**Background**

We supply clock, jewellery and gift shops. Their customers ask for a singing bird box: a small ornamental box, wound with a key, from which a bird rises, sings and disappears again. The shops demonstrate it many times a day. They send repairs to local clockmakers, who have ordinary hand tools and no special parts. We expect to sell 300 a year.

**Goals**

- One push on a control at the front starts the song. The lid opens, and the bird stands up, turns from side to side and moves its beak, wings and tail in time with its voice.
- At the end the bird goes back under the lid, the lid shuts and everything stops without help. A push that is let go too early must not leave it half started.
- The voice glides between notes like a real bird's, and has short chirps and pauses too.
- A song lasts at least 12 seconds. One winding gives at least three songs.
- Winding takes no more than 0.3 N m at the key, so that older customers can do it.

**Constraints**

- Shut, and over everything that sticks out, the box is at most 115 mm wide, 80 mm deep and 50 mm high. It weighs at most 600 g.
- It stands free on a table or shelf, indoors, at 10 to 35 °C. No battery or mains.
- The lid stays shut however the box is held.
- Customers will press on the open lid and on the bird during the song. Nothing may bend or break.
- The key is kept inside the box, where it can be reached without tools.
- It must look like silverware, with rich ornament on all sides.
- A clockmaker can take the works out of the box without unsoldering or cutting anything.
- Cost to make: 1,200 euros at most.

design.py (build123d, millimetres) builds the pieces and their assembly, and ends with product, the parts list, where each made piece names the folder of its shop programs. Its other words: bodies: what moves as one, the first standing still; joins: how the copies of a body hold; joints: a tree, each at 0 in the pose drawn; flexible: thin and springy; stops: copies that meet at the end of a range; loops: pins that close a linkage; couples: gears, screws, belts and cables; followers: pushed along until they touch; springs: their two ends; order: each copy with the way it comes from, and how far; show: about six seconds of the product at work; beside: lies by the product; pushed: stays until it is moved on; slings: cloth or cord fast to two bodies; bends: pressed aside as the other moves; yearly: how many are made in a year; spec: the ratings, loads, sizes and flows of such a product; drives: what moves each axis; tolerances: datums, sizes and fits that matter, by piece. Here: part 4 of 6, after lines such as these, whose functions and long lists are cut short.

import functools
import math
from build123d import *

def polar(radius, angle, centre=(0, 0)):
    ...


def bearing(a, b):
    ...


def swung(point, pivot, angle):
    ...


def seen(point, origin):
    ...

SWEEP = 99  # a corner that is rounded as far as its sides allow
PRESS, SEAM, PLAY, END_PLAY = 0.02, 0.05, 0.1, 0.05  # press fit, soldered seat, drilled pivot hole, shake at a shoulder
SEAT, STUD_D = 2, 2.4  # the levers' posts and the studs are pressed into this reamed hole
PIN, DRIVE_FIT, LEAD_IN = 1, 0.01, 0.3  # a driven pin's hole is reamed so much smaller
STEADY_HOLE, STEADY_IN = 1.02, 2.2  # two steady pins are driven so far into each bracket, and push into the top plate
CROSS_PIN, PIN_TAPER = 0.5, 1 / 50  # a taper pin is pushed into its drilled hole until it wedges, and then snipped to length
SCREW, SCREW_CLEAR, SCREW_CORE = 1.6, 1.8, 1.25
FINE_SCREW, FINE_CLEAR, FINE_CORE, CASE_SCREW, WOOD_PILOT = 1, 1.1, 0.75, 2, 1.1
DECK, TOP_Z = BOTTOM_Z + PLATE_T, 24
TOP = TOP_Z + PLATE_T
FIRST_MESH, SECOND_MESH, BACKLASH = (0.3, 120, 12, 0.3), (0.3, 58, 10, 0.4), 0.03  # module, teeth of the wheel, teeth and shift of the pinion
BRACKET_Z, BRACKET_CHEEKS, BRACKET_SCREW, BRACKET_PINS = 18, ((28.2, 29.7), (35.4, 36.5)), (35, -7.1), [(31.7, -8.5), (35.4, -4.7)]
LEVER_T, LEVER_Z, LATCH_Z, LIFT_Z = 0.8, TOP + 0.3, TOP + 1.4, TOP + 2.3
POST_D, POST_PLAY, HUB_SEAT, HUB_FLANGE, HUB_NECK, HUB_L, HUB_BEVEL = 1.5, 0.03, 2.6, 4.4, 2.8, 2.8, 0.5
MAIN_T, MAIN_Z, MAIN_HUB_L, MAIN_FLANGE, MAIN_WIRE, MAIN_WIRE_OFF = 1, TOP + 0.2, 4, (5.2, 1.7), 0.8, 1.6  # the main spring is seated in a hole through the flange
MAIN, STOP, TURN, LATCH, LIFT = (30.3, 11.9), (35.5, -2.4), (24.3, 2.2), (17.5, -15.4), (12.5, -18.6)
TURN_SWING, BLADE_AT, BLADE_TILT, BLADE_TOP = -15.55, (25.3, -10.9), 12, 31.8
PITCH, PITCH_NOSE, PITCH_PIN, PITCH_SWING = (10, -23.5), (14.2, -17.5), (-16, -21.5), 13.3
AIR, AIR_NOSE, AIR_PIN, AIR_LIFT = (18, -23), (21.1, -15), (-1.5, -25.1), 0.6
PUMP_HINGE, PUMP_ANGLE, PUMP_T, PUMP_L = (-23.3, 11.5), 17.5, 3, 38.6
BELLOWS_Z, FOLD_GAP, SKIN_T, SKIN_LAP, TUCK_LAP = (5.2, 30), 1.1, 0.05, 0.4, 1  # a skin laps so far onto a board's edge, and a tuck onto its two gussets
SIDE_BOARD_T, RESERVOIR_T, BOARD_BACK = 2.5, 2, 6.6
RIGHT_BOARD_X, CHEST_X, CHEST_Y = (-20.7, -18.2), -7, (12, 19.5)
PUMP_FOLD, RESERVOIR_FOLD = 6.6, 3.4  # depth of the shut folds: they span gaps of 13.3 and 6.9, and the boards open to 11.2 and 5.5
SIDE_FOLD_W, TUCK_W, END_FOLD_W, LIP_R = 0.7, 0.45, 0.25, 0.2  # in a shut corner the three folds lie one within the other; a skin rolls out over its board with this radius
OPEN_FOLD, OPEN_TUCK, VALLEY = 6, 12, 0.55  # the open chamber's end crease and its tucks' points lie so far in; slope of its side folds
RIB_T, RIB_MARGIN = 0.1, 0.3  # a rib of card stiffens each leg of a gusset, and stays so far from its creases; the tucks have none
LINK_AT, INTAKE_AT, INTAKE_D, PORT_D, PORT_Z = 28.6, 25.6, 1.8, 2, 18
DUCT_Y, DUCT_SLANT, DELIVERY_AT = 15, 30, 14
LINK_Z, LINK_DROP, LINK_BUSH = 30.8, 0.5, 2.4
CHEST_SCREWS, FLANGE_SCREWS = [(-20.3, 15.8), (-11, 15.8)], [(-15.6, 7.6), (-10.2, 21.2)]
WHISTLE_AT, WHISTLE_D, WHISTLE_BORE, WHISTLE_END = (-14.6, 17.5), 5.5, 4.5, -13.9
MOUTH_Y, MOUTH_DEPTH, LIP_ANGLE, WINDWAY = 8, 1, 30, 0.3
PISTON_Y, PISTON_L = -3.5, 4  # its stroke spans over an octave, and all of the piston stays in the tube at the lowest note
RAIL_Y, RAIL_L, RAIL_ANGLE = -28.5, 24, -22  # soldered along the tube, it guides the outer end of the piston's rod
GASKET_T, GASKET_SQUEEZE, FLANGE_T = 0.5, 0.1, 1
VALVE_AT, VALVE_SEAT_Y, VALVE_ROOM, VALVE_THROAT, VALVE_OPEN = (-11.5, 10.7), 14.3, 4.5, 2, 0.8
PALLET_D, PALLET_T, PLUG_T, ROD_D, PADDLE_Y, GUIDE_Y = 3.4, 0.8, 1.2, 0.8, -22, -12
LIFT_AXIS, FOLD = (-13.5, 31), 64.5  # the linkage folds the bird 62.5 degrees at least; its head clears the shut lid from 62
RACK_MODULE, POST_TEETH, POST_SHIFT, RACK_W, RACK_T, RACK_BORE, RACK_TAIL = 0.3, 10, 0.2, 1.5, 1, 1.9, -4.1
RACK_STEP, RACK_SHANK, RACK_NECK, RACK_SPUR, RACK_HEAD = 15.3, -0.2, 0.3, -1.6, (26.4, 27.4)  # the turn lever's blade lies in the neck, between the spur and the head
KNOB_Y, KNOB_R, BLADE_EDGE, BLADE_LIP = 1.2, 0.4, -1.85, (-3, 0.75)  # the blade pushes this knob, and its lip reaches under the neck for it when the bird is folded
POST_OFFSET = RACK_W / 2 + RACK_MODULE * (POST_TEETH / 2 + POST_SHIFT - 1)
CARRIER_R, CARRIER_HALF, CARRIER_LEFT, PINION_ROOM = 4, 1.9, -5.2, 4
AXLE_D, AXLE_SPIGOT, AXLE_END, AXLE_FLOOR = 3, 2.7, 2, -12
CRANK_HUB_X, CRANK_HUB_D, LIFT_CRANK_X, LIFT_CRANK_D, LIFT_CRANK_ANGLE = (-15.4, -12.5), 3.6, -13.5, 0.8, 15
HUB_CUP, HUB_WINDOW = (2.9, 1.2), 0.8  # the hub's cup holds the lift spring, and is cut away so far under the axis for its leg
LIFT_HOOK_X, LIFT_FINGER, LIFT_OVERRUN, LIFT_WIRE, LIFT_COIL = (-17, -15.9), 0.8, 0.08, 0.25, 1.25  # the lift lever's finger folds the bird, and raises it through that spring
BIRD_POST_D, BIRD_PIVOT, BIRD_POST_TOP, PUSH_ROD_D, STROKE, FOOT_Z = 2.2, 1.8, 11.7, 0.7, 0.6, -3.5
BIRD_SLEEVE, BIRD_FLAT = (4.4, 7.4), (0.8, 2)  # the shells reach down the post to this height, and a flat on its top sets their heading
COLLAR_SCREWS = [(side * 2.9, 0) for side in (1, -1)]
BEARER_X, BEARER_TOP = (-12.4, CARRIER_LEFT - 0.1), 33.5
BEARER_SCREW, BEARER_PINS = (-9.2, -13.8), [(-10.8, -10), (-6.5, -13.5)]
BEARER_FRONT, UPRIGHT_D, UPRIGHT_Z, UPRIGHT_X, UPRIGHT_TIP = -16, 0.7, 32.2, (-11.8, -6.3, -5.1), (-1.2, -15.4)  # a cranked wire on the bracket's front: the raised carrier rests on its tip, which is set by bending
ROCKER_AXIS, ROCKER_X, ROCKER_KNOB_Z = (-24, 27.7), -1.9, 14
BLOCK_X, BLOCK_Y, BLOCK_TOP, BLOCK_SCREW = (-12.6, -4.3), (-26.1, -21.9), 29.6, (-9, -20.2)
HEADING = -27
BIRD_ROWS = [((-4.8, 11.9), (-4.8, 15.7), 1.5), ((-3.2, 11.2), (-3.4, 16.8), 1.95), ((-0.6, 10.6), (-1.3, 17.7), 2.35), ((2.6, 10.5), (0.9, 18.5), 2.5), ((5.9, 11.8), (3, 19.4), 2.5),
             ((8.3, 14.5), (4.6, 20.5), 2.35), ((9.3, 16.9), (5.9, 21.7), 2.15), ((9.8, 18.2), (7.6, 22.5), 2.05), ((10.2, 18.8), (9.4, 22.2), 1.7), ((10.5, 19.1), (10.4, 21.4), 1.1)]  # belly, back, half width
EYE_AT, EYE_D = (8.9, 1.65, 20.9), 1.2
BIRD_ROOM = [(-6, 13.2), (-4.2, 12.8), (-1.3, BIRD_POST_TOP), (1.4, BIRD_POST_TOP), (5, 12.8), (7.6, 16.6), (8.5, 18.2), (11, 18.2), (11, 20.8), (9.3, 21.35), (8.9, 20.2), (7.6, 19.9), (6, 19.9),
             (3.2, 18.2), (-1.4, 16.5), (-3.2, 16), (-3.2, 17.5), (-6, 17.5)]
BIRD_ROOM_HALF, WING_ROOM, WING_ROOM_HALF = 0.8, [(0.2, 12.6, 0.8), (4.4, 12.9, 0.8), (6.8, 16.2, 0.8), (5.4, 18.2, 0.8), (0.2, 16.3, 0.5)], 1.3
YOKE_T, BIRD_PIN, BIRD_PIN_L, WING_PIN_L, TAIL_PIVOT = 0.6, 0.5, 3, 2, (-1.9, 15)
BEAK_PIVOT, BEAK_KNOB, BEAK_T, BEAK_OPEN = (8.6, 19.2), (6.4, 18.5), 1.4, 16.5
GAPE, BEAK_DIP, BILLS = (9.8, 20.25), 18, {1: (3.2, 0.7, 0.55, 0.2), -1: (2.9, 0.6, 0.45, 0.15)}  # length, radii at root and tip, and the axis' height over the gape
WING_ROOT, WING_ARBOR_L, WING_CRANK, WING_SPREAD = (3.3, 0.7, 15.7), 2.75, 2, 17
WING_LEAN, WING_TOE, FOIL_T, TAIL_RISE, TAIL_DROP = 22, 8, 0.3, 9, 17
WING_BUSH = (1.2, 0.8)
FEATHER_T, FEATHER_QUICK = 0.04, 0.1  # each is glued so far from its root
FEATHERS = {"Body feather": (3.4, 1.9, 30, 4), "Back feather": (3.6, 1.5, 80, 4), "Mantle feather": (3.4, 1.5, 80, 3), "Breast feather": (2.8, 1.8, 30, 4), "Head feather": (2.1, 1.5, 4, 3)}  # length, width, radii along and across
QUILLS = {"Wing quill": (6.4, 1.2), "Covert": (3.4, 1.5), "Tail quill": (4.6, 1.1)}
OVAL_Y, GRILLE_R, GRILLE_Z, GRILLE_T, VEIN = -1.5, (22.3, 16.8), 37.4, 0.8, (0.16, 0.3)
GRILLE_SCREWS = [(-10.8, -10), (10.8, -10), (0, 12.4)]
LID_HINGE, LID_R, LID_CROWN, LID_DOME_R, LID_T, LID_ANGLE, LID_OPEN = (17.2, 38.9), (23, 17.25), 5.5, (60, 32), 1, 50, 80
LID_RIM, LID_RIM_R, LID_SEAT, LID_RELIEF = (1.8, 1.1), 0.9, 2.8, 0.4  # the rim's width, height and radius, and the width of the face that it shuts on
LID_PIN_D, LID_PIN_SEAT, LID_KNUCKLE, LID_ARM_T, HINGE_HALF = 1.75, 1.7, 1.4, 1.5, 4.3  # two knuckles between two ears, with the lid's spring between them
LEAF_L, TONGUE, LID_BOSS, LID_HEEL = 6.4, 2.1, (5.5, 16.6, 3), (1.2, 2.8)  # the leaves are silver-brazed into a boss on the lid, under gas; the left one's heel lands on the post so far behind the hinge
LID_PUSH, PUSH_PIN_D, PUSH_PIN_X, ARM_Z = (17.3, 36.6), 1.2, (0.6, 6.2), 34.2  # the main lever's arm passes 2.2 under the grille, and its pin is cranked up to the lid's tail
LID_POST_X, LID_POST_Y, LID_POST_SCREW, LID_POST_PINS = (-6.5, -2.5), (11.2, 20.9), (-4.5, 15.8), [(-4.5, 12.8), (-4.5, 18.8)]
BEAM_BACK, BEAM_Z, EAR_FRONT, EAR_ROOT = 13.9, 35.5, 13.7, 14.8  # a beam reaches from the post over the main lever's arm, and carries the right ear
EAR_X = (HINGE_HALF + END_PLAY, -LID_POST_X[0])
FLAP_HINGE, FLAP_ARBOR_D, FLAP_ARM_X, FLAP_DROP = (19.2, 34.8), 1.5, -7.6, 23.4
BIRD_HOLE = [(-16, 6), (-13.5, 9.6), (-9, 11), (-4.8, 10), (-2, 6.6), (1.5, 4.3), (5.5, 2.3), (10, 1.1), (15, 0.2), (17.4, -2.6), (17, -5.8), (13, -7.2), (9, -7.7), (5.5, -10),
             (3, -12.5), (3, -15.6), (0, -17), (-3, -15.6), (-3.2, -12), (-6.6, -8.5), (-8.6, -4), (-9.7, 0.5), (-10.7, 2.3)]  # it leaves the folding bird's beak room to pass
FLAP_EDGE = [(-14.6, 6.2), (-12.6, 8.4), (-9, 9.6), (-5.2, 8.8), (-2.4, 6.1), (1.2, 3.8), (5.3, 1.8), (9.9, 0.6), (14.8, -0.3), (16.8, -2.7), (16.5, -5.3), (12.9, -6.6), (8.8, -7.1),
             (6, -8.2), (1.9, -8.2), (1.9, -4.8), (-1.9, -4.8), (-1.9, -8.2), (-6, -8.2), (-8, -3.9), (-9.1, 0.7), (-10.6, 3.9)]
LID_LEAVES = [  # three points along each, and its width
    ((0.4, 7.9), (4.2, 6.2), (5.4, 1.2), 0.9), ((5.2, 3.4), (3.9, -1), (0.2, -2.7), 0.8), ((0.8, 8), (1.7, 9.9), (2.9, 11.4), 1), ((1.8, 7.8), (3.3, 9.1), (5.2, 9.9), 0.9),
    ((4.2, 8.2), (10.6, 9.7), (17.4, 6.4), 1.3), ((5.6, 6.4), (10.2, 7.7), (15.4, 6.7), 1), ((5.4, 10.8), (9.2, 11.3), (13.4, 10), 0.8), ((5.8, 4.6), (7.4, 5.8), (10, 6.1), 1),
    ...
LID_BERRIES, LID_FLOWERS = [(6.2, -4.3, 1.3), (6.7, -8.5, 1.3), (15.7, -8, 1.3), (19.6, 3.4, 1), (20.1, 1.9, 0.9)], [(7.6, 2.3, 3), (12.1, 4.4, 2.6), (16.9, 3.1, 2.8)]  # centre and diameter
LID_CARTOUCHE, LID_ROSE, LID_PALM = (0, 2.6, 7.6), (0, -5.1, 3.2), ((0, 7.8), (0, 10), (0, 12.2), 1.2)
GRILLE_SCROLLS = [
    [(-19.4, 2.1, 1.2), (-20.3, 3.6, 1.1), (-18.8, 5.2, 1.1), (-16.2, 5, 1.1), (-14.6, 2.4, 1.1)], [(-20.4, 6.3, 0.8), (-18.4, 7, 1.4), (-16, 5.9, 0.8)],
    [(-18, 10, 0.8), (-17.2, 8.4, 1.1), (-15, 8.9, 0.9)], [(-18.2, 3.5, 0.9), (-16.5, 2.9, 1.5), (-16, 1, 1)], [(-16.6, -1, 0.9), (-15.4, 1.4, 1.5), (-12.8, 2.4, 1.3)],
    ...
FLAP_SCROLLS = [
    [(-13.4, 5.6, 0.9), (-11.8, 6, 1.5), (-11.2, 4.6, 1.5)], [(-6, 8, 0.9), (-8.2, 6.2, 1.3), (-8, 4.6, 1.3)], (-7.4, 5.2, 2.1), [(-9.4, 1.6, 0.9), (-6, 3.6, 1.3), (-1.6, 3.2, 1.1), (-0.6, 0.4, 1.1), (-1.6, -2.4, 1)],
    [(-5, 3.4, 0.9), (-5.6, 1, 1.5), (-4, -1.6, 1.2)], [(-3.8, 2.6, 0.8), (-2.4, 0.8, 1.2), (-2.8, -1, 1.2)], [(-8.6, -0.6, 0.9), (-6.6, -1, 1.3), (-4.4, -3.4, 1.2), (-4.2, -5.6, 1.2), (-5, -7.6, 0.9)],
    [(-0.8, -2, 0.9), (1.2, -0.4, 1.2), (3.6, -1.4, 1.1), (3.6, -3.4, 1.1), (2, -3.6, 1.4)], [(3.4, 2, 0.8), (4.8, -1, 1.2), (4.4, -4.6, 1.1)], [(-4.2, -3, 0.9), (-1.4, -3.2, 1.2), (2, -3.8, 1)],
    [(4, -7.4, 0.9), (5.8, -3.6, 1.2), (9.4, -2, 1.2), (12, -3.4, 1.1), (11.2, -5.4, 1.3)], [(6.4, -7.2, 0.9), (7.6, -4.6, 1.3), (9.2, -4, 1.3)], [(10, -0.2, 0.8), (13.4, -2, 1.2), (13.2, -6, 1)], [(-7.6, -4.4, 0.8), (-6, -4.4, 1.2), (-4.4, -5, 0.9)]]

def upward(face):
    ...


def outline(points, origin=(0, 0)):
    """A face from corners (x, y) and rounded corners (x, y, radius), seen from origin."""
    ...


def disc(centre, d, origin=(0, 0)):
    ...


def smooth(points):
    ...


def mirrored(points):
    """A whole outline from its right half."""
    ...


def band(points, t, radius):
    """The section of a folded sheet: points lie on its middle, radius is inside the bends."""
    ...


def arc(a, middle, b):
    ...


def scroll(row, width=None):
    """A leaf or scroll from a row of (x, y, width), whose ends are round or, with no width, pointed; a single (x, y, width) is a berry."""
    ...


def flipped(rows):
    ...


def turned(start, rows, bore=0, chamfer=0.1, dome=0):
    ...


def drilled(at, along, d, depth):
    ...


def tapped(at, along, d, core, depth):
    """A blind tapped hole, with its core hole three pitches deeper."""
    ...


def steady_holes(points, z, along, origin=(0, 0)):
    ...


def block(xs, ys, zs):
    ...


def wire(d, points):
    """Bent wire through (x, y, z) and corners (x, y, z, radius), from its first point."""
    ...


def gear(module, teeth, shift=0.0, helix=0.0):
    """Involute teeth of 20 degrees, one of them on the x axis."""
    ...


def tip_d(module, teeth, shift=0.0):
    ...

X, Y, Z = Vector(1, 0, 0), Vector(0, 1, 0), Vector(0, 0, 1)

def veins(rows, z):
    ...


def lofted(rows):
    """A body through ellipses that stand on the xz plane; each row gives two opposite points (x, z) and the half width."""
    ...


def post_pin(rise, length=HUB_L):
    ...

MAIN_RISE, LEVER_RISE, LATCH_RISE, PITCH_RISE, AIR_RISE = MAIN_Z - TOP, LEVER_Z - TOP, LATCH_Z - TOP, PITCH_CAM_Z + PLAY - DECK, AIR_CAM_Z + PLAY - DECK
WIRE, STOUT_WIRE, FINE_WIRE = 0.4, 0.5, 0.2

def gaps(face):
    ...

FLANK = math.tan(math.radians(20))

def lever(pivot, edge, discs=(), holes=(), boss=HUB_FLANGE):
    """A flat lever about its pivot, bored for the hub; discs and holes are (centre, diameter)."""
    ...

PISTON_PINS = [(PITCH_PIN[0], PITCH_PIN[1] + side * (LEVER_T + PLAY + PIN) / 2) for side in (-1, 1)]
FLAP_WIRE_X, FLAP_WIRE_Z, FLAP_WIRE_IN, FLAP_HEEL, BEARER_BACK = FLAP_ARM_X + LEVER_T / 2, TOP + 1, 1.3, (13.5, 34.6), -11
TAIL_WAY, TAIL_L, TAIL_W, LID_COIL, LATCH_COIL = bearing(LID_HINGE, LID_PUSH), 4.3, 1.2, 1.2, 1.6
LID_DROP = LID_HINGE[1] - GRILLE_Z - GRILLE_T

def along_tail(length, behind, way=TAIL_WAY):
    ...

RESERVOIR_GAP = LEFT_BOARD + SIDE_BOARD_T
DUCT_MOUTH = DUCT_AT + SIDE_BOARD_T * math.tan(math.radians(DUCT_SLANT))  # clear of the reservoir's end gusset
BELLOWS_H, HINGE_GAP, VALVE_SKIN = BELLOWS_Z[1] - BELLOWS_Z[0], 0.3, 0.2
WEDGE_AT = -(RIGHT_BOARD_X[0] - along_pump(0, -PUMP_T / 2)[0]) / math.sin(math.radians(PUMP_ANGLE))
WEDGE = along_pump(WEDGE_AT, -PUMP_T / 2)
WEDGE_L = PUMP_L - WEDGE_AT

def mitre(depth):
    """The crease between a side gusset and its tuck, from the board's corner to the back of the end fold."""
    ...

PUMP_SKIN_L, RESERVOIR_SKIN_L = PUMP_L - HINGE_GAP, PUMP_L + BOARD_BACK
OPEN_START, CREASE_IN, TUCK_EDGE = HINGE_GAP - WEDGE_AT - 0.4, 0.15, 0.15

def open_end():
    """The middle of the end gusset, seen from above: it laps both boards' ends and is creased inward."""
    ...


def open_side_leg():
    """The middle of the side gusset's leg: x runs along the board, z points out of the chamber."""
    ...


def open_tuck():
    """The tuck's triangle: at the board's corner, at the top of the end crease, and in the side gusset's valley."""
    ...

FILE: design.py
def make_open_side_gusset():
    corner, _, point = open_tuck()
    notch = [(point.X + 2 * TUCK_EDGE, 0, 0.3), (corner.X - SKIN_T, corner.Y), (corner.X + 3, corner.Y)]
    with BuildPart() as part:
        with BuildSketch(Plane.YZ.rotated((0, 0, PUMP_ANGLE / 2))):
            add(band([(SKIN_LAP, SKIN_T / 2), (-CREASE_IN, SKIN_T / 2), (-CREASE_IN - 8, SKIN_T / 2 - 8 * VALLEY)], SKIN_T, SKIN_T))
        extrude(amount=WEDGE_L)
        add(block((OPEN_START, WEDGE_L), (0, 10), (-10, 10)), mode=Mode.INTERSECT)
        mirror(about=Plane.XZ)
        lower, upper = part.edges().filter_by(Plane.XZ).sort_by(SortBy.LENGTH)[-2:].sort_by(Axis.Z)
        fillet(upper, SKIN_T)
        fillet(part.edges().sort_by_distance(lower.center())[0], 2 * SKIN_T)
        with BuildSketch():
            add(outline([(x, -y) for x, y in notch[:0:-1]] + notch))
            add(disc(swung((LINK_AT - WEDGE_AT, -PUMP_T / 2), (0, 0), -PUMP_ANGLE / 2), LINK_BUSH + 2 * PLAY))
        extrude(amount=6, both=True, mode=Mode.SUBTRACT)
    return part.part


def make_open_end_gusset():
    with BuildPart() as part:
        with BuildSketch():
            add(band(open_end(), SKIN_T, SKIN_T))
        extrude(amount=BELLOWS_H / 2 - TUCK_EDGE, both=True)
    return part.part


def crease(start, end, inside, onward, lap):
    """Carries a flat of skin, on which the point inside lies, from its edge round a crease that is TUCK_EDGE further out, and on into a lap."""
    along = (end - start).normalized()
    inward = along.cross((inside - start).cross(along)).normalized()
    section = Plane(start - inward * TUCK_EDGE, x_dir=inward, z_dir=along)
    with BuildPart() as part:
        with BuildSketch(section):
            add(band([(TUCK_EDGE, 0), (0, 0), polar(lap, bearing((0, 0), (onward.dot(section.x_dir), onward.dot(section.y_dir))))], SKIN_T, SKIN_T))
        extrude(amount=(end - start).length)
    return part.part


def make_open_tuck():
    """Drawn out, it roofs the corner: one lap of each triangle lies on the side gusset, the other turns down over the end gusset. Its ridge is 6.5 long, and the shut chamber needs 5.9."""
    panel, leg = Face(Wire.make_polygon(open_tuck()).offset_2d(-TUCK_EDGE)), open_side_leg()
    corner, top, point = (Vector(panel.vertices().sort_by_distance(near)[0]) for near in open_tuck())
    along = (corner - top).normalized()
    with BuildPart() as part:
        add(crease(corner, point, top, -leg.x_dir, TUCK_LAP))
        split(bisect_by=Plane(open_tuck()[0], z_dir=-leg.y_dir))
        add(crease(top + along * TUCK_EDGE, corner, point, -Z, TUCK_LAP).split(Plane(top + along * TUCK_EDGE - Z * SKIN_T * 2, z_dir=along + Z)))
        extrude(panel.translate(panel.normal_at() * -SKIN_T / 2), SKIN_T, dir=panel.normal_at())
        mirror(about=Plane.XZ)
        add(crease(top, point, corner, Vector(along.X, -along.Y, along.Z), TUCK_EDGE))
    return part.part


def rib(corners):
    """A rib for the leg of a fold that has these corners."""
    with BuildPart() as part:
        with BuildSketch():
            add(outline(corners))
            offset(amount=-2 * RIB_MARGIN)
            offset(amount=RIB_MARGIN)
        extrude(amount=RIB_T / 2, both=True)
    return part.part


def side_rib(length, depth):
    """It ends short of the tuck's lap."""
    (x0, _), (x1, y1) = mitre(depth)
    return rib([(x0 + TUCK_LAP, LIP_R), (length, LIP_R), (x1 + TUCK_LAP, y1 - LIP_R)])


def end_rib(tip, heel):
    """It leaves the gusset's corners bare, where they lie in the tucks."""
    return rib([tip, heel, (heel[0], BELLOWS_H - heel[1]), (tip[0], BELLOWS_H - tip[1])])


def make_pump_side_rib():
    return side_rib(PUMP_SKIN_L, PUMP_FOLD)


def make_pump_end_rib():
    return end_rib(*mitre(PUMP_FOLD))


def make_reservoir_side_rib():
    return side_rib(RESERVOIR_SKIN_L, RESERVOIR_FOLD)


def make_reservoir_end_rib():
    return end_rib(*mitre(RESERVOIR_FOLD))


def make_open_side_rib():
    corner, _, point = map(open_side_leg().to_local_coords, open_tuck())
    return rib([(OPEN_START, 0), (corner.X - TUCK_LAP, 0), (point.X - TUCK_LAP, point.Y + RIB_MARGIN)])


def make_open_end_rib():
    *_, apex, corner, _ = open_end()
    return end_rib((0, TUCK_LAP), (math.dist(apex, corner), OPEN_FOLD))


# Whistle and air valve. The whistle lies along z from its open end, its mouth to +x

FLANGE_Y = CHEST_Y[0] - GASKET_T
WHISTLE_L, MOUTH = FLANGE_Y - WHISTLE_END, MOUTH_Y - WHISTLE_END
MOUTH_ROOT = (WHISTLE_D / 2 - MOUTH_DEPTH, MOUTH - 0.3)


def make_whistle():
    with BuildPart() as part:
        add(turned(0, [(WHISTLE_D, WHISTLE_L)], WHISTLE_BORE))
        with BuildSketch(Plane.XZ):
            add(outline([MOUTH_ROOT, polar(3, LIP_ANGLE, MOUTH_ROOT), polar(9, LIP_ANGLE - 90, MOUTH_ROOT)]))
        extrude(amount=WHISTLE_D, both=True, mode=Mode.SUBTRACT)
    return part.part


FIPPLE_ROWS = [(WHISTLE_BORE + PRESS, WHISTLE_L - MOUTH)]


def make_whistle_plug():
    with BuildPart() as part:
        add(turned(0, FIPPLE_ROWS))
        add(block((WHISTLE_BORE / 2 - WINDWAY, 5), (-5, 5), (-1, 5)), mode=Mode.SUBTRACT)
    return part.part


def flange(t, whistle, rod):
    with BuildPart() as part:
        with BuildSketch():
            add(outline([(-18.1, 5.4, 0.8), (-7.4, 5.4, 0.8), (-7.4, 23.2, 0.8), (-18.1, 23.2, 0.8)], WHISTLE_AT))
            add([disc(at, d, WHISTLE_AT) for at, d in [(WHISTLE_AT, whistle), (VALVE_AT, rod), *((at, SCREW_CLEAR) for at in FLANGE_SCREWS)]], mode=Mode.SUBTRACT)
        extrude(amount=t)
    return part.part


def make_whistle_flange():
    return flange(FLANGE_T, WHISTLE_D + SEAM, ROD_D + PLAY)


def make_whistle_gasket():
    return flange(GASKET_T + GASKET_SQUEEZE, WHISTLE_BORE, VALVE_THROAT)


PISTON_ROWS, PISTON_SOCKET, PISTON_COLLAR_Y = [(WHISTLE_BORE - 0.05, PISTON_L)], (ROD_D + SEAM, 2), PISTON_PINS[0][1] + PIN / 2
PISTON_ROD_L, RAIL_AT = PISTON_Y - PISTON_L + PISTON_SOCKET[1] - PISTON_COLLAR_Y, polar((WHISTLE_D + PIN) / 2, RAIL_ANGLE, WHISTLE_AT)


def make_piston():
    with BuildPart() as part:
        add(turned(0, PISTON_ROWS))
        add(drilled((0, 0, 0), Z, *PISTON_SOCKET), mode=Mode.SUBTRACT)
    return part.part


def make_piston_rod():
    return turned(0, [(ROD_D, PISTON_ROD_L)])


def make_piston_collar():
    """A crosshead. It runs on the rail at the height where the lever's pins bear, so that they cannot cock the piston."""
    edge = [(-17.4, 15, 0.5), (-10.3, 15, 1), (-10.3, 17.3, 1), (-14.2, 18.8, 1.5), (-17.4, 17.6, 0.5)]
    return flat(edge, LEVER_T, WHISTLE_AT, holes=[(WHISTLE_AT, ROD_D + SEAM), (RAIL_AT, PIN + PLAY)])


def make_piston_rail():
    return turned(0, [(PIN, RAIL_L)])


PALLET_Y = VALVE_SEAT_Y + VALVE_OPEN + GASKET_T
VALVE_ROD_L = PALLET_Y + PALLET_T - PADDLE_Y


def make_valve_rod():
    return turned(0, [(ROD_D, VALVE_ROD_L)])


def make_valve_pallet():
    return turned(0, [(PALLET_D, PALLET_T)], ROD_D + SEAM)


def make_valve_pad():
    with BuildPart() as part:
        with BuildSketch():
            Circle(PALLET_D / 2)
            Circle(ROD_D / 2, mode=Mode.SUBTRACT)
        extrude(amount=GASKET_T)
    return part.part


def make_valve_plug():
    return turned(0, [(VALVE_ROOM - SEAM, PLUG_T)])


# Carrier and rocker; the carrier's origin lies on the lift axis

AXLE_SOCKET, PINION_Z = 2, (-0.85, 1)


def make_carrier():
    cheek, back = CARRIER_HALF + 0.1, POST_OFFSET + PINION_ROOM / 2 - 0.2
    with BuildPart() as part:
        with BuildSketch():
            add(disc((0, 1.2), 2 * CARRIER_R))
            add(outline([(CARRIER_LEFT, -cheek), (0, -cheek), (0, cheek), (CARRIER_LEFT, cheek)]))
            add(outline([(-5, back), (5, back), (5, 7), (-5, 7)]), mode=Mode.SUBTRACT)
        extrude(amount=CARRIER_HALF, both=True)
        add([drilled((0, POST_OFFSET, PINION_Z[0] - END_PLAY), Z, PINION_ROOM, 4), drilled((0, POST_OFFSET, -3), Z, BIRD_PIVOT + PLAY, 4),
             drilled((-6, 0, 0), X, RACK_BORE, 12), drilled((CARRIER_LEFT, 0, 0), X, AXLE_SPIGOT, AXLE_SOCKET)], mode=Mode.SUBTRACT)
        add([tapped((x, y + POST_OFFSET, CARRIER_HALF), -Z, FINE_SCREW, FINE_CORE, 2) for x, y in COLLAR_SCREWS], mode=Mode.SUBTRACT)
    return part.part


COLLAR_FACE = CARRIER_HALF + 0.7
COLLAR_ROWS = [(PINION_ROOM - SEAM, CARRIER_HALF), (7.6, COLLAR_FACE), (3.3, 5)]


def make_carrier_collar():
    with BuildPart() as part:
        add(turned(PINION_Z[1] + END_PLAY, COLLAR_ROWS, BIRD_POST_D + PLAY))
        add([drilled((*at, CARRIER_HALF), Z, FINE_CLEAR, 1) for at in COLLAR_SCREWS], mode=Mode.SUBTRACT)
    return part.part


AXLE_ROWS = [(AXLE_END, CRANK_HUB_X[1]), (AXLE_D - 0.05, CARRIER_LEFT), (AXLE_SPIGOT - SEAM, CARRIER_LEFT + AXLE_SOCKET)]


def make_carrier_axle():
    with BuildPart() as part:
        add(turned(LIFT_HOOK_X[1], AXLE_ROWS))
        add(drilled((0, 0, CARRIER_LEFT + AXLE_SOCKET), -Z, RACK_BORE, CARRIER_LEFT + AXLE_SOCKET - AXLE_FLOOR), mode=Mode.SUBTRACT)  # for the rack's tail and spring
        add(drilled((-2, 0, LIFT_CRANK_X), X, LIFT_CRANK_D - DRIVE_FIT, 4), mode=Mode.SUBTRACT)
    return part.part


CRANK_HUB_ROWS, CUP_FLOOR = [(CRANK_HUB_D, CRANK_HUB_X[1])], CRANK_HUB_X[0] + HUB_CUP[1]


def make_lift_crank_hub():
    with BuildPart() as part:
        add(turned(CRANK_HUB_X[0], CRANK_HUB_ROWS, AXLE_END + SEAM))
        add([drilled((0, 0, CRANK_HUB_X[0]), Z, *HUB_CUP), block((HUB_WINDOW, CRANK_HUB_D), (-CRANK_HUB_D, CRANK_HUB_D), (CRANK_HUB_X[0], CUP_FLOOR))], mode=Mode.SUBTRACT)
        add(drilled((-2, 0, LIFT_CRANK_X), X, LIFT_CRANK_D - DRIVE_FIT, 4), mode=Mode.SUBTRACT)
    return part.part


BEARER_PLAN = [(BEARER_X[0], BEARER_FRONT), (BEARER_X[1], BEARER_FRONT), (BEARER_X[1], BEARER_BACK), (-9.2, BEARER_BACK, 1.6), (-9.2, -8.4, 0.8), (BEARER_X[0], -8.4, 0.8)]


def make_carrier_bracket():
    origin = (0, LIFT_AXIS[0])
    (x0, y0), (x1, y1) = ((x, y - origin[1]) for x, y in (GRILLE_SCREWS[0], BEARER_SCREW))
    with BuildPart() as part:
        with BuildSketch(Plane.XY.offset(TOP)):
            add(outline(BEARER_PLAN, origin))
        extrude(amount=BEARER_TOP - TOP)
        extrude(Pos(0, 0, TOP) * disc((x0, y0), 3), GRILLE_Z - TOP, dir=Z)  # column for the grille
        add([drilled((BEARER_X[0], 0, LIFT_AXIS[1]), X, AXLE_D, 8), tapped((x0, y0, GRILLE_Z), -Z, FINE_SCREW, FINE_CORE, 2.2), *steady_holes(BEARER_PINS, TOP, Z, origin),
             drilled((x1, y1, TOP), Z, SCREW, 2.6), drilled((x1, y1, TOP), Z, SCREW_CORE, LIFT_AXIS[1] - TOP), drilled((FLAP_WIRE_X, BEARER_BACK - origin[1], FLAP_WIRE_Z), -Y, WIRE + SEAM, FLAP_WIRE_IN)], mode=Mode.SUBTRACT)
    return part.part


UPRIGHT_Y, UPRIGHT_REST = BEARER_FRONT - UPRIGHT_D / 2, LIFT_AXIS[1] - CARRIER_HALF - UPRIGHT_D / 2
UPRIGHT_STOP = [(UPRIGHT_X[0], UPRIGHT_Y, UPRIGHT_Z), (UPRIGHT_X[1], UPRIGHT_Y, UPRIGHT_Z, 1), (UPRIGHT_X[2], UPRIGHT_Y, UPRIGHT_REST, 1), (*UPRIGHT_TIP, UPRIGHT_REST)]


def make_upright_stop():
    return wire(UPRIGHT_D, UPRIGHT_STOP)


RACK_PITCH, RACK_GAPS = math.pi * RACK_MODULE, range(-2, 16)
KNOB_X = BLADE_AT[0] + (BLADE_AT[1] - LIFT_AXIS[0] - KNOB_Y) * math.tan(math.radians(BLADE_TILT)) - (LEVER_T / 2 + KNOB_R) / math.cos(math.radians(BLADE_TILT))


def rack_blank():
    half, (inner, outer), cheek = RACK_W / 2, RACK_HEAD, KNOB_X + KNOB_R / 2
    front = [(RACK_TAIL, -half), (RACK_STEP, -half), (RACK_STEP + 0.5, RACK_SHANK), (cheek - 1.2, RACK_SHANK, 0.1), (cheek - 1.1, RACK_SPUR, 0.55), (cheek, RACK_SPUR, 0.55), (cheek, -RACK_NECK)]
    head = [(inner, -RACK_NECK), (inner, -1, 0.1), (outer, -1, SWEEP), (outer, 0.55, SWEEP), (inner, 0.55, 0.1), (inner, RACK_NECK)]
    back = [(cheek, RACK_NECK), (cheek, KNOB_Y), polar(KNOB_R - 0.02, 125, (KNOB_X, KNOB_Y)), (KNOB_X - 1.4, half, 1.5), (RACK_TAIL, half)]
    return flat(front + head + back, RACK_T, discs=[((KNOB_X, KNOB_Y), 2 * KNOB_R)])


def make_rack():
    line, half = RACK_W / 2 - RACK_MODULE, RACK_PITCH / 4 + BACKLASH / 2
    gap = mirrored([(half - 1.25 * RACK_MODULE * FLANK, line - 1.25 * RACK_MODULE), (half + 1.2 * RACK_MODULE * FLANK, line + 1.2 * RACK_MODULE)])
    with BuildPart() as part:
        add(rack_blank())
        with BuildSketch():
            with Locations(*((k * RACK_PITCH, 0) for k in RACK_GAPS)):
                add(outline(gap))
        extrude(amount=RACK_T, both=True, mode=Mode.SUBTRACT)
    return part.part


BIRD_POST_ROWS = [(BIRD_PIVOT, PINION_Z[0]), (tip_d(RACK_MODULE, POST_TEETH, POST_SHIFT), PINION_Z[1]), (BIRD_POST_D, BIRD_POST_TOP)]
BIRD_POST_ANGLE = -90


def post_flat(distance):
    """What the flat takes off the post's top, toward +x."""
    return block((distance, BIRD_POST_D), (-BIRD_POST_D, BIRD_POST_D), (BIRD_POST_TOP - BIRD_FLAT[1] + distance - BIRD_FLAT[0], BIRD_POST_TOP))


def make_bird_post():
    with BuildPart() as part:
        add(turned(-CARRIER_HALF, BIRD_POST_ROWS, PUSH_ROD_D + PLAY))
        with BuildSketch(Plane.XY.offset(PINION_Z[0])):
            add(gaps(gear(RACK_MODULE, POST_TEETH, POST_SHIFT)))
        extrude(amount=PINION_Z[1] - PINION_Z[0], mode=Mode.SUBTRACT)
        add(post_flat(BIRD_FLAT[0]), rotation=(0, 0, HEADING - BIRD_POST_ANGLE), mode=Mode.SUBTRACT)
    return part.part


ROD_TOP, FOOT_ROWS = 14.2, [(1.6, 0.5)]


def make_push_rod():
    return turned(0, [(PUSH_ROD_D, ROD_TOP - FOOT_Z)], chamfer=0.05)


def make_push_rod_foot():
    return turned(0, FOOT_ROWS, PUSH_ROD_D + SEAM, 0.15)


ROCKER_PAD = (LIFT_AXIS[0] + POST_OFFSET, LIFT_AXIS[1] + FOOT_Z - PIN / 2)
ROCKER_KNOB = (AIR_PIN[1] + PIN / 2 + 0.8, ROCKER_KNOB_Z)
ROCKER_SLEEVE = (BLOCK_X[1] + 0.3, 2.2)


def make_rocker():
    edge = [(-25, 27), (-24.4, ROCKER_KNOB_Z), (-23.2, ROCKER_KNOB_Z), (-22.8, 25.4, 1.5), (-13, 24.9, 2), (-11, 26.6), (-11.9, 27.2), (-13.4, 26.1, 1), (-19.5, 26.6, 4), (-23, 28.4)]
    return lever(ROCKER_AXIS, edge, [(ROCKER_KNOB, 1.6), (ROCKER_PAD, 2)], [(ROCKER_PAD, PIN + SEAM)], 3.8)


SLEEVE_ROWS = [(HUB_SEAT - SEAM, ROCKER_X + LEVER_T), (3, ROCKER_SLEEVE[1])]


def make_rocker_sleeve():
    return turned(ROCKER_SLEEVE[0], SLEEVE_ROWS, POST_D + PLAY)


ROCKER_POST_ROWS = [(SEAT + PRESS, BLOCK_X[1]), (2.4, ROCKER_SLEEVE[0] - END_PLAY), (POST_D, ROCKER_SLEEVE[1] + 1.5)]
ROCKER_CROSS_X, ROCKER_POST_IN = ROCKER_SLEEVE[1] + END_PLAY + CROSS_PIN / 2, 3


def make_rocker_post():
    with BuildPart() as part:
        add(turned(BLOCK_X[1] - ROCKER_POST_IN, ROCKER_POST_ROWS, chamfer=0.2))
        add(drilled((-1, 0, ROCKER_CROSS_X), X, CROSS_PIN, 2), mode=Mode.SUBTRACT)
    return part.part


BLOCK_FOOT = 1


def make_rocker_block():
    back = BLOCK_SCREW[1] + 1.8
    with BuildPart() as part:
        with BuildSketch(Plane.YZ.offset(BLOCK_X[0])):
            add(outline([(BLOCK_Y[0], TOP), (back, TOP), (back, TOP + BLOCK_FOOT), (BLOCK_Y[1], TOP + BLOCK_FOOT), (BLOCK_Y[1], BLOCK_TOP), (BLOCK_Y[0], BLOCK_TOP)]))
        extrude(amount=BLOCK_X[1] - BLOCK_X[0])
        add([drilled((BLOCK_X[1], *ROCKER_AXIS), -X, SEAT, ROCKER_POST_IN + 1), drilled((*BLOCK_SCREW, TOP), Z, SCREW_CLEAR, BLOCK_FOOT)], mode=Mode.SUBTRACT)
    return part.part


# Bird

@functools.cache
def bird_body():
    return lofted(BIRD_ROWS)


def wing_axis(side):
    """Root and outward direction of a wing's arbor; side 1 is the bird's left."""
    return Vector(WING_ROOT[0], side * WING_ROOT[1], WING_ROOT[2]), Y * side


def eye(side):
    return Vector(EYE_AT[0], side * EYE_AT[1], EYE_AT[2])


def bird_socket():
    return drilled((0, 0, 0), Z, BIRD_POST_D + SEAM, BIRD_POST_TOP) - post_flat(BIRD_FLAT[0] + SEAM)


@functools.cache
def shell_casting():  # the right half of the frame that carries the feathers
    with BuildPart() as part:
        add(bird_body())
        add(drilled((0, 0, BIRD_SLEEVE[1]), Z, BIRD_SLEEVE[0], BIRD_POST_TOP - BIRD_SLEEVE[1]))
        split(bisect_by=Plane.XZ.offset(SEAM / 2))
        for room, half in ((BIRD_ROOM, BIRD_ROOM_HALF), (WING_ROOM, WING_ROOM_HALF)):
            with BuildSketch(Plane.XZ):
                add(outline(room))
            extrude(amount=half, mode=Mode.SUBTRACT)
        add(bird_socket(), mode=Mode.SUBTRACT)
        with Locations(eye(-1)):
            Sphere((EYE_D + SEAM) / 2, rotation=(90, 0, 0), mode=Mode.SUBTRACT)
        add(drilled(eye(-1), -Y, EYE_D + SEAM, 1), mode=Mode.SUBTRACT)
    return part.part


SHELL_HOLES = [((x, 0, z), -Y, BIRD_PIN + SEAM, 3.5) for x, z in (TAIL_PIVOT, BEAK_PIVOT, WING_ROOT[::2])]


def make_right_shell():
    with BuildPart() as part:
        add(shell_casting())
        add([drilled(*hole) for hole in SHELL_HOLES], mode=Mode.SUBTRACT)
    return part.part


def make_left_shell():
    with BuildPart() as part:
        add(make_right_shell())
        mirror(about=Plane.XZ, mode=Mode.REPLACE)
    return part.part


def feather_vane(length, width):
    """A feather's outline, from its root to a tip on -x that parts into five barbs."""
    barbs = [(0, 0), (0.16, 0.07), (0.03, 0.14), (0.06, 0.28), (0.3, 0.27), (0.13, 0.38)]
    edge = [(back * length - length, side * width) for back, side in barbs] + [(-0.62 * length, 0.55 * width, SWEEP), (0, 0.14 * width)]
    return outline(edge + [(p[0], -p[1], *p[2:]) for p in edge[:0:-1]])

def make_feather(name):
    length, width, along, across = FEATHERS[name]
    with BuildPart() as part:
        with BuildSketch(Plane.YZ):
            with Locations((0, -across)):
                Circle(across + FEATHER_T)
                Circle(across, mode=Mode.SUBTRACT)
            Rectangle(1.2 * width, width, mode=Mode.INTERSECT)
        revolve(axis=Axis((0, 0, -along), Y))
        with BuildSketch(Plane((FEATHER_QUICK, 0, 0))):
            add(feather_vane(length, width))
        extrude(amount=width, both=True, mode=Mode.INTERSECT)
    return part.part


def make_quill(name):
    with BuildPart() as part:
        with BuildSketch():
            add(feather_vane(*QUILLS[name]))
        extrude(amount=FEATHER_T)
    return part.part


def wing_plane(side):
    """The outer face of a spread wing's frame, with its origin at the arbor's end."""
    root, way = wing_axis(side)
    outward = Vector(-math.tan(math.radians(WING_TOE)), side, math.tan(math.radians(WING_LEAN))).normalized()
    return Plane(root + way * WING_ARBOR_L, X - outward * outward.X, outward * -side)


WING_HOLE = wing_plane(-1).to_local_coords(wing_plane(-1).origin - Y)


def make_right_wing():
    with BuildPart() as part:
        with BuildSketch():
            add(outline([(1.2, -1.8, 0.8), (1.2, 1.5, 0.8), (-1.5, 1.3, 3), (-4.4, 0.4, 0.5), (-2.6, -1.4, 2)]))
        extrude(amount=-FOIL_T)
        add(drilled(WING_HOLE * -1.5, WING_HOLE, WING_BUSH[0] + SEAM, 3), mode=Mode.SUBTRACT)
    return part.part


def make_left_wing():
    with BuildPart() as part:
        add(make_right_wing())
        mirror(about=Plane.XY, mode=Mode.REPLACE)
    return part.part


def make_wing_bush():
    return turned(0, [WING_BUSH], BIRD_PIN + SEAM, 0.05)


WING_ARBOR = [(0, 0, 0), (0, 0, -WING_ARBOR_L, 0.55), (-WING_CRANK - 0.55, 0, -WING_ARBOR_L)]


def make_wing_arbor():
    return wire(BIRD_PIN, WING_ARBOR)


WING_PIN, TAIL_UNDER, TAIL_SEAT, BEAK_KNOB_R = (WING_ROOT[0] - WING_CRANK, WING_ROOT[2] - BIRD_PIN), TAIL_PIVOT[1] - 0.45, 0.2, 0.4


def flat(edge, t, origin=(0, 0), discs=(), holes=()):
    """A small flat piece that lies about z = 0."""
    with BuildPart() as part:
        with BuildSketch():
            add([outline(edge, origin), *(disc(at, d, origin) for at, d in discs)])
            for at, d in holes:
                add(disc(at, d, origin), mode=Mode.SUBTRACT)
        extrude(amount=t / 2, both=True)
    return part.part


def make_yoke():
    base, slot, high = BIRD_POST_TOP + STROKE, (PUSH_ROD_D + SEAM) / 2, BEAK_KNOB[1] + BEAK_KNOB_R
    edge = [(-0.95, base), (-slot, base), (-slot, ROD_TOP), (slot, ROD_TOP), (slot, base), (0.95, base), (2.4, 14.6), (5.85, 17.8), (5.85, high),
            (6.85, high), (6.85, high + 0.55), (5.5, high + 0.55), (4.9, 18.1), (1.2, 15.9), (0.2, 15.4), (-0.9, 14), (-3.4, 14), (-3.6, TAIL_UNDER, 0.3), (-4.2, TAIL_UNDER, 0.3), (-4.2, 13.4), (-0.95, 13.2)]
    return flat(edge, YOKE_T, holes=[(WING_PIN, BIRD_PIN + SEAM)])


def make_tail_lever():
    x, z = TAIL_PIVOT
    end = polar(5, 180 - TAIL_RISE, (x, z + TAIL_SEAT))
    return flat([(x, TAIL_UNDER), (x, z + TAIL_SEAT), end, (end[0], end[1] - 0.5, 0.2), (x - 2.8, TAIL_UNDER, 1)], YOKE_T, TAIL_PIVOT, [(TAIL_PIVOT, 1.5)], [(TAIL_PIVOT, BIRD_PIN + PLAY)])


def make_tail():
    return flat([(-1.5, -0.6, 0.3), (-1.5, 0.6, 0.3), (-4.2, 0.6, 2), (-6.2, 0.9, 0.3), (-6.2, -0.9, 0.3), (-4.2, -0.6, 2)], FOIL_T)


def bill(side):
    """The upper (1) or lower (-1) half of the shut beak: a blunt cone, flat at the gape."""
    length, root, tip, height = BILLS[side]
    with BuildPart() as part:
        with BuildSketch():
            add(outline([(-0.3, 0), (-0.3, root), (length, tip, tip - SEAM), (length, 0)], (0, -side * height)))
        revolve(axis=Axis((0, side * height, 0), X))
        split(bisect_by=Plane.XZ, keep=Keep.BOTTOM if side > 0 else Keep.TOP)
    return placed(seen(GAPE, BEAK_PIVOT), 0, -BEAK_DIP) * part.part


def by_gape(along, over):
    return polar(over, 90 - BEAK_DIP, polar(along, -BEAK_DIP, GAPE))


def make_upper_beak():
    with BuildPart() as part:
        add(flat([by_gape(-0.8, 0.1), by_gape(0, 0.1), by_gape(0, 0.8), by_gape(-0.8, 0.8)], BEAK_T, BEAK_PIVOT))
        add(bill(1))
    return part.part


def make_lower_beak():
    root = [swung(by_gape(*p), BEAK_PIVOT, -BEAK_OPEN) for p in ((-0.1, -0.7), (-0.1, -0.05), (-0.6, -0.05))]
    neck = [(8.2, 19.4), (7.6, 18.8, 0.5), (BEAK_KNOB[0], BEAK_KNOB[1] + 0.3), (BEAK_KNOB[0], BEAK_KNOB[1] - 0.3), (7.9, 18.15, 1), (BEAK_PIVOT[0], 18.7)]
    with BuildPart() as part:
        add(flat(root + neck, BEAK_T, BEAK_PIVOT, [(BEAK_PIVOT, 1.6), (BEAK_KNOB, 2 * BEAK_KNOB_R)]))
        add(bill(-1), rotation=(0, 0, -BEAK_OPEN))
        Cylinder((BIRD_PIN + PLAY) / 2, 2 * BEAK_T, mode=Mode.SUBTRACT)
    return part.part


# Grille, flap and lid

def rim(face, outer, inner):
    return upward(Face(face.outer_wire().offset_2d(outer) if outer else face.outer_wire())) - upward(Face(face.outer_wire().offset_2d(inner) if inner else face.outer_wire()))


def pierced(faces, within):
    """Scrolls joined into one sheet; openings too small to cut stay solid."""
    sheet = ((Sketch() + faces) & within).faces().sort_by(SortBy.AREA)[-1]
    return upward(Face(sheet.outer_wire(), [hole for hole in sheet.inner_wires() if Face(hole).area > 0.24 * hole.length]))


def oval(a, b):
    """Four arcs that come close to an ellipse, as a silversmith lays it out."""
    diagonal = math.hypot(a, b)
    small, large = (diagonal - a + b) * diagonal / (2 * a), (diagonal + a - b) * diagonal / (2 * b)
    meet = polar(small, bearing((0, b - large), (a - small, 0)), (a - small, 0))
    points = [(meet[0], -meet[1]), (a, 0), meet, (0, b), (-meet[0], meet[1]), (-a, 0), (-meet[0], -meet[1]), (0, -b), (meet[0], -meet[1])]
    return upward(Face(Wire([arc(*points[k:k + 3]) for k in range(0, 8, 2)])))


def spines(rows, face):
    """The middles of scrolls that lie well within the face."""
    arcs = [row[k:k + 3] for row in rows if isinstance(row, list) for k in range(0, len(row) - 2, 2)]
    pieces = [[(*tuple(arc(*(p[:2] for p in three)) @ part)[:2], 1) for part in (0.12, 0.5, 0.88)] for three in arcs]
    return [piece for piece in pieces if all(face.is_inside(p[:2]) for p in piece)]


@functools.cache
def grille_face():
    edge, hole = Pos(0, OVAL_Y) * oval(*GRILLE_R), outline(smooth(BIRD_HOLE))
    half, front = EAR_X[1] + 0.2, EAR_FRONT - 0.2
    notch = outline(mirrored([(half, front, 0.2), (half, 17)]))  # for the lid's hinge
    solid = [rim(edge, 0, -0.9), rim(hole, 1.1, 0), outline(mirrored([(half + 1.2, front - 1.3, 1), (half + 1.2, 16)])), *(disc(at, 2.8) for at in GRILLE_SCREWS)]
    return pierced([*map(scroll, GRILLE_SCROLLS), *solid], edge - hole - notch)


def grille_veins():
    return [row for row in spines(GRILLE_SCROLLS, grille_face()) if all(math.dist(p[:2], at) > 1.2 for p in row for at in GRILLE_SCREWS)]


def make_grille():
    with BuildPart() as part:
        with BuildSketch():
            add(grille_face())
            with Locations(*GRILLE_SCREWS):
                Circle((FINE_SCREW + 0.2) / 2, mode=Mode.SUBTRACT)
        extrude(amount=GRILLE_T)
        add(veins(grille_veins(), GRILLE_T), mode=Mode.SUBTRACT)
    return part.part


@functools.cache
def flap_face():
    edge = outline(smooth(FLAP_EDGE))
    return pierced([*map(scroll, FLAP_SCROLLS), rim(edge, 0, -0.9), disc((FLAP_WIRE_X, 8), 2.6)], edge)


def flap_veins():
    return spines(FLAP_SCROLLS, flap_face())


def make_flap():
    with BuildPart() as part:
        extrude(flap_face(), GRILLE_T, dir=Z)
        add(veins(flap_veins(), GRILLE_T), mode=Mode.SUBTRACT)
    return part.part


def make_flap_arm():
    edge = [(6.8, GRILLE_Z), (6.8, 36.4, 0.4), (13.5, 34.3), (19.2, 33.8), (19.2, 35.9), (14.5, 35.9, 1), (12.4, GRILLE_Z)]
    return flat(edge, LEVER_T, FLAP_HINGE, [(FLAP_HINGE, 3), (FLAP_HEEL, 1.6)], [(FLAP_HINGE, FLAP_ARBOR_D)])


FLAP_CROSS_X = LID_POST_X[1] + END_PLAY + CROSS_PIN / 2
FLAP_ARBOR_ROWS = [(FLAP_ARBOR_D - SEAM, FLAP_ARM_X + LEVER_T), (2.4, LID_POST_X[0]), (FLAP_ARBOR_D - POST_PLAY, FLAP_CROSS_X + 0.9)]


def make_flap_arbor():
    with BuildPart() as part:
        add(turned(FLAP_ARM_X, FLAP_ARBOR_ROWS))
        add(drilled((-1, 0, FLAP_CROSS_X), X, CROSS_PIN, 2), mode=Mode.SUBTRACT)
    return part.part


def ear(*root):
    """An ear's outline, on a neck that passes under the lid's rim."""
    (y, z), r = LID_HINGE, LID_KNUCKLE
    return outline([*root, (y + r, GRILLE_Z), (y + r, z + r, r), (y - r, z + r, r), (y - r, z), (EAR_FRONT, z), (EAR_FRONT, GRILLE_Z)])


def right_ear():
    return ear((LID_POST_Y[0], GRILLE_Z), (LID_POST_Y[0], BEAM_Z), (EAR_ROOT, BEAM_Z), (EAR_ROOT, GRILLE_Z, 1.55))  # the push pin passes under it


def make_lid_post():
    (x0, x1), (y0, y1), (inner, outer) = LID_POST_X, LID_POST_Y, EAR_X
    with BuildPart() as part:
        add(block(LID_POST_X, LID_POST_Y, (TOP, GRILLE_Z)))
        with BuildSketch(Plane.XY.offset(BEAM_Z)):
            add(outline([(x0, y0), (outer, y0), (outer, EAR_ROOT), (inner, EAR_ROOT), (inner, BEAM_BACK, 0.8), (x1, BEAM_BACK, 0.8), (x1, EAR_ROOT), (x0, EAR_ROOT)]))
        extrude(amount=GRILLE_Z - BEAM_Z)
        with BuildSketch(Plane.YZ.offset(x0)):
            add(ear())
        extrude(amount=outer - inner)
        with BuildSketch(Plane.YZ.offset(inner)):
            add(right_ear())
        extrude(amount=outer - inner)
        add([drilled((x0, *FLAP_HINGE), X, FLAP_ARBOR_D, x1 - x0), drilled((0, *LID_HINGE), -X, LID_PIN_SEAT, outer), drilled((0, *LID_HINGE), X, LID_PIN_D, outer)], mode=Mode.SUBTRACT)
        add([tapped((*LID_POST_SCREW, TOP), Z, SCREW, SCREW_CORE, 2.6), drilled((*GRILLE_SCREWS[2], BEAM_Z), Z, FINE_SCREW, GRILLE_Z - BEAM_Z), *steady_holes(LID_POST_PINS, TOP, Z)], mode=Mode.SUBTRACT)
    return part.part


LID_PIN_ROWS = [(LID_PIN_SEAT + PRESS, EAR_X[1]), (2.4, EAR_X[1] + 0.6)]


def make_lid_pin():
    """It passes through the right ear and both knuckles, and is pressed into the left ear."""
    return turned(-EAR_X[1], LID_PIN_ROWS, chamfer=0.2)


def lid_hinge_leaf(*tail):
    """As it lies with the lid shut."""
    edge = [(0, TONGUE - LID_DROP), (-LEAF_L, TONGUE - LID_DROP), (-LEAF_L, 0.2 - LID_DROP, 0.5), (0, 0.2 - LID_DROP), *tail]
    return flat(edge, LID_ARM_T, discs=[((0, 0), 2 * LID_KNUCKLE)], holes=[((0, 0), LID_PIN_D)])


def make_lid_knuckle():
    """Its heel is the lid's back stop."""
    (near, far), land = LID_HEEL, GRILLE_Z - LID_HINGE[1]
    heel = [(0, -1), (near, land), (far, land), (far, land + 1)]
    return lid_hinge_leaf(*(swung(p, (0, 0), LID_OPEN) for p in heel))


def make_lid_arm():
    """Its tail lies behind the push pin: by it the main spring draws the lid down, and holds it shut with 4 N mm."""
    way, front = TAIL_WAY + LID_ANGLE, PUSH_PIN_D / 2
    back = [(*along_tail(TAIL_L, front + TAIL_W - 0.4, way), 0.4), (*along_tail(2.4, front + TAIL_W, way), 2), (*along_tail(1, front + TAIL_W, way), 2), along_tail(0, LID_KNUCKLE - PLAY, way)]
    return lid_hinge_leaf(along_tail(0.8, front, way), (*along_tail(TAIL_L, front, way), 0.2), *back)


def dome(top):
    along, crosswise = LID_DOME_R
    end = crosswise - along + math.sqrt(along ** 2 - 25 ** 2)
    section = Face(Wire([arc((-25, -end), (0, -crosswise), (25, -end)), *Wire.make_polygon([(25, -end), (25, 0), (-25, 0), (-25, -end)], close=False).edges()]))
    return Pos(0, 0, top - crosswise) * Solid.revolve(section, 180, Axis((0, 0, 0), -X))


def lid_oval(inset):
    return upward(Face(oval(*LID_R).outer_wire().offset_2d(-inset)))


def lid_hollow(wall):
    return Solid.extrude(Pos(0, 0, -1) * lid_oval(LID_SEAT - LID_T + wall), Z * 10).intersect(dome(LID_CROWN - wall)).solids()


def under_dome(point, depth):
    """The point that lies so deep under the dome's face at (x, y)."""
    along, crosswise = LID_DOME_R
    radius = crosswise - along + math.sqrt(along ** 2 - point[0] ** 2)
    rise = math.sqrt(radius ** 2 - point[1] ** 2)
    normal = Vector(point[0] / along, point[1] / radius, rise / radius).normalized()
    return Vector(*point[:2], LID_CROWN - crosswise + rise) - normal * depth


def swell(width):
    """Radius and depth of a round that stands so wide on the dome."""
    height = min(LID_RELIEF, width / 3.5)
    radius = width ** 2 / 8 / height + height / 2
    return radius, radius - height


def lid_leaf(a, b, c, width):
    """A round rod that rises out of the dome and sinks into it again."""
    radius, depth = swell(width)
    path = Edge.make_three_point_arc(under_dome(a, radius + SEAM), under_dome(b, depth), under_dome(c, radius + SEAM))
    return Solid.sweep(Face(Wire.make_circle(radius, Plane(path @ 0, x_dir=(path % 0).cross((path % 0).cross(Z)), z_dir=path % 0))), path)


def lid_berry(x, y, d):
    radius, depth = swell(d)
    return Solid.make_sphere(radius, Plane(under_dome((x, y), depth), x_dir=-Z, z_dir=Y))


def flower(x, y, d):
    return [(x, y, 0.3 * d), *((*polar(0.32 * d, 90 + 72 * k, (x, y)), 0.34 * d) for k in range(5))]


LEAF_END = LID_HINGE[0] - LEAF_L - OVAL_Y


def lid_notches():
    """Room for the leaves, and for the ears' necks."""
    return [block((-half, half), (LEAF_END - 1, LID_R[1] + 1), (-3, height)) for half, height in ((HINGE_HALF + SEAM, TONGUE), (EAR_X[1] + 0.2, 1))]


@functools.cache
def make_lid():
    """A cartouche between two wings, with flowers and scrolls, in a rounded rim."""
    berries = LID_BERRIES + [berry for bloom in LID_FLOWERS for berry in flower(*bloom)]
    leaves = [LID_PALM, *LID_LEAVES, *((*((-x, y) for x, y in leaf[:3]), leaf[3]) for leaf in LID_LEAVES)]
    with BuildPart() as border:
        extrude(oval(*LID_R) - lid_oval(LID_RIM[0] + 0.2), LID_RIM[1], dir=Z)
        fillet(border.faces().sort_by(Axis.Z)[-1].outer_wire().edges(), LID_RIM_R)
    with BuildPart() as part:
        add(dome(LID_CROWN))
        for leaf in leaves:
            add(lid_leaf(*leaf))
        add([lid_berry(*berry) for berry in (LID_CARTOUCHE, *flower(*LID_ROSE), *berries, *flipped(berries))])
        extrude(lid_oval(LID_RIM[0]), 2 * LID_CROWN, dir=Z, mode=Mode.INTERSECT)
        add(border.part)
        add(lid_hollow(LID_T), mode=Mode.SUBTRACT)
        with BuildSketch(Plane.XZ.offset(-LID_BOSS[1])):
            add(outline(mirrored([(LID_BOSS[0], 0.5), (LID_BOSS[0], LID_BOSS[2], 1.2)])))
        extrude(amount=LID_BOSS[1] - LEAF_END)
        add(lid_notches(), mode=Mode.SUBTRACT)
    return part.part


# Bought parts

def make_pin(d, length):  # ISO 2338, or a straight clock pin
    return turned(0, [(d, length)], chamfer=d / 10)


def make_taper_pin(d, length, through):  # clock pin, thin end first; it wedges at the mouth of a hole that is through long
    tip = d + DRIVE_FIT - PIN_TAPER * (length + through) / 2
    with BuildPart() as part:
        Cone(tip / 2, (tip + PIN_TAPER * length) / 2, length, align=(Align.CENTER, Align.CENTER, Align.MIN))
    return part.part


def make_screw(d, length):  # slotted cheese head: ISO 1207, and DIN 84 for M1
    head, height = {1: (2, 0.7), 1.6: (3, 1.1), 2: (3.8, 1.4)}[d]
    with BuildPart() as part:
        add(turned(-length, [(d, 0), (head, height)], chamfer=0.15))
        add(block((-head, head), (-d / 8, d / 8), (height / 2, height)), mode=Mode.SUBTRACT)
    return part.part


def make_wood_screw(length):  # countersunk, 1.6
    with BuildPart() as part:
        with BuildSketch(Plane.XZ):
            add(outline([(0, -length), (0.05, -length), (SCREW / 2, 1.92 - length), (SCREW / 2, -SCREW / 2), (SCREW, 0), (0, 0)]))
        revolve(axis=Axis.Z)
    return part.part


def make_eye():
    with BuildPart() as part:
        Sphere(EYE_D / 2)
    return part.part


# Places

def placed(point, z=0.0, angle=0.0):
    return Location((*point[:2], z), (0, 0, angle))


def facing(origin, z_dir, x_dir):
    return Plane(origin, x_dir=x_dir, z_dir=z_dir).location


def across(x, point):
    """On an axis along x, through point (y, z)."""
    return facing((x, *point), X, Y)


def from_below(point, z):
    return facing((*point, z), -Z, X)


def centred(point, z, angle, length):
    """A level pin with its middle at point."""
    return placed(point, z, angle) * across(-length / 2, (0, 0))


# Pivot, the plate's face, the lever's height over it, the angle of its cross pin
PIVOTS = {"main": (MAIN, TOP, MAIN_RISE, 0), "stop": (STOP, TOP, LEVER_RISE, -40), "turn": (TURN, TOP, LEVER_RISE, -50), "lift": (LIFT, TOP, LEVER_RISE, -95),
          "latch": (LATCH, TOP, LATCH_RISE, 10), "pitch": (PITCH, DECK, PITCH_RISE, 180), "air": (AIR, DECK, AIR_RISE, 0)}
POSTS = {name: placed(pivot, face, angle) for name, (pivot, face, _, angle) in PIVOTS.items()}
LEVERS = {name: placed(pivot, LIFT_Z if name == "lift" else face + rise) for name, (pivot, face, rise, _) in PIVOTS.items()}
HUBS = [place * from_below((0, 0), LEVER_T) if name == "lift" else place for name, place in LEVERS.items() if name != "main"]
CROSS_PINS = [centred(pivot, face + post_pin(rise, MAIN_HUB_L if name == "main" else HUB_L), angle, 4) for name, (pivot, face, rise, angle) in PIVOTS.items()]
CROSS_PINS += [centred((ROCKER_CROSS_X, ROCKER_AXIS[0]), ROCKER_AXIS[1], -90, 4)]
STEADY_PINS = [placed(at, TOP_Z - STEADY_IN) for at in BRACKET_PINS] + [from_below(at, TOP + STEADY_IN) for at in BEARER_PINS + LID_POST_PINS]

BOARDS, OPEN_CHAMBER = placed(PUMP_HINGE, 0, 270 - PUMP_ANGLE), placed(WEDGE, 0, 270 - PUMP_ANGLE / 2)
PUMP_MIDDLE, RESERVOIR_MIDDLE = -(PUMP_T + FOLD_GAP) / 2, -RESERVOIR_GAP - FOLD_GAP / 2
FLAP_VALVES = [BOARDS * facing((x, y, PORT_Z), Y * math.copysign(1, y), tab) for x, y, tab in (
    (INTAKE_AT, -PUMP_T / 2, -X), (INTAKE_AT, PUMP_T / 2, -X), (DELIVERY_AT, -RESERVOIR_GAP, X), (DUCT_MOUTH, -RESERVOIR_GAP, X))]
PUMP_SIDES, RESERVOIR_SIDES = ([BOARDS * facing((end, middle, z), way.cross(inward), way) for z, inward in zip(BELLOWS_Z, (Z, -Z))]
                               for end, middle, way in ((PUMP_L, PUMP_MIDDLE, -X), (-BOARD_BACK, RESERVOIR_MIDDLE, X)))
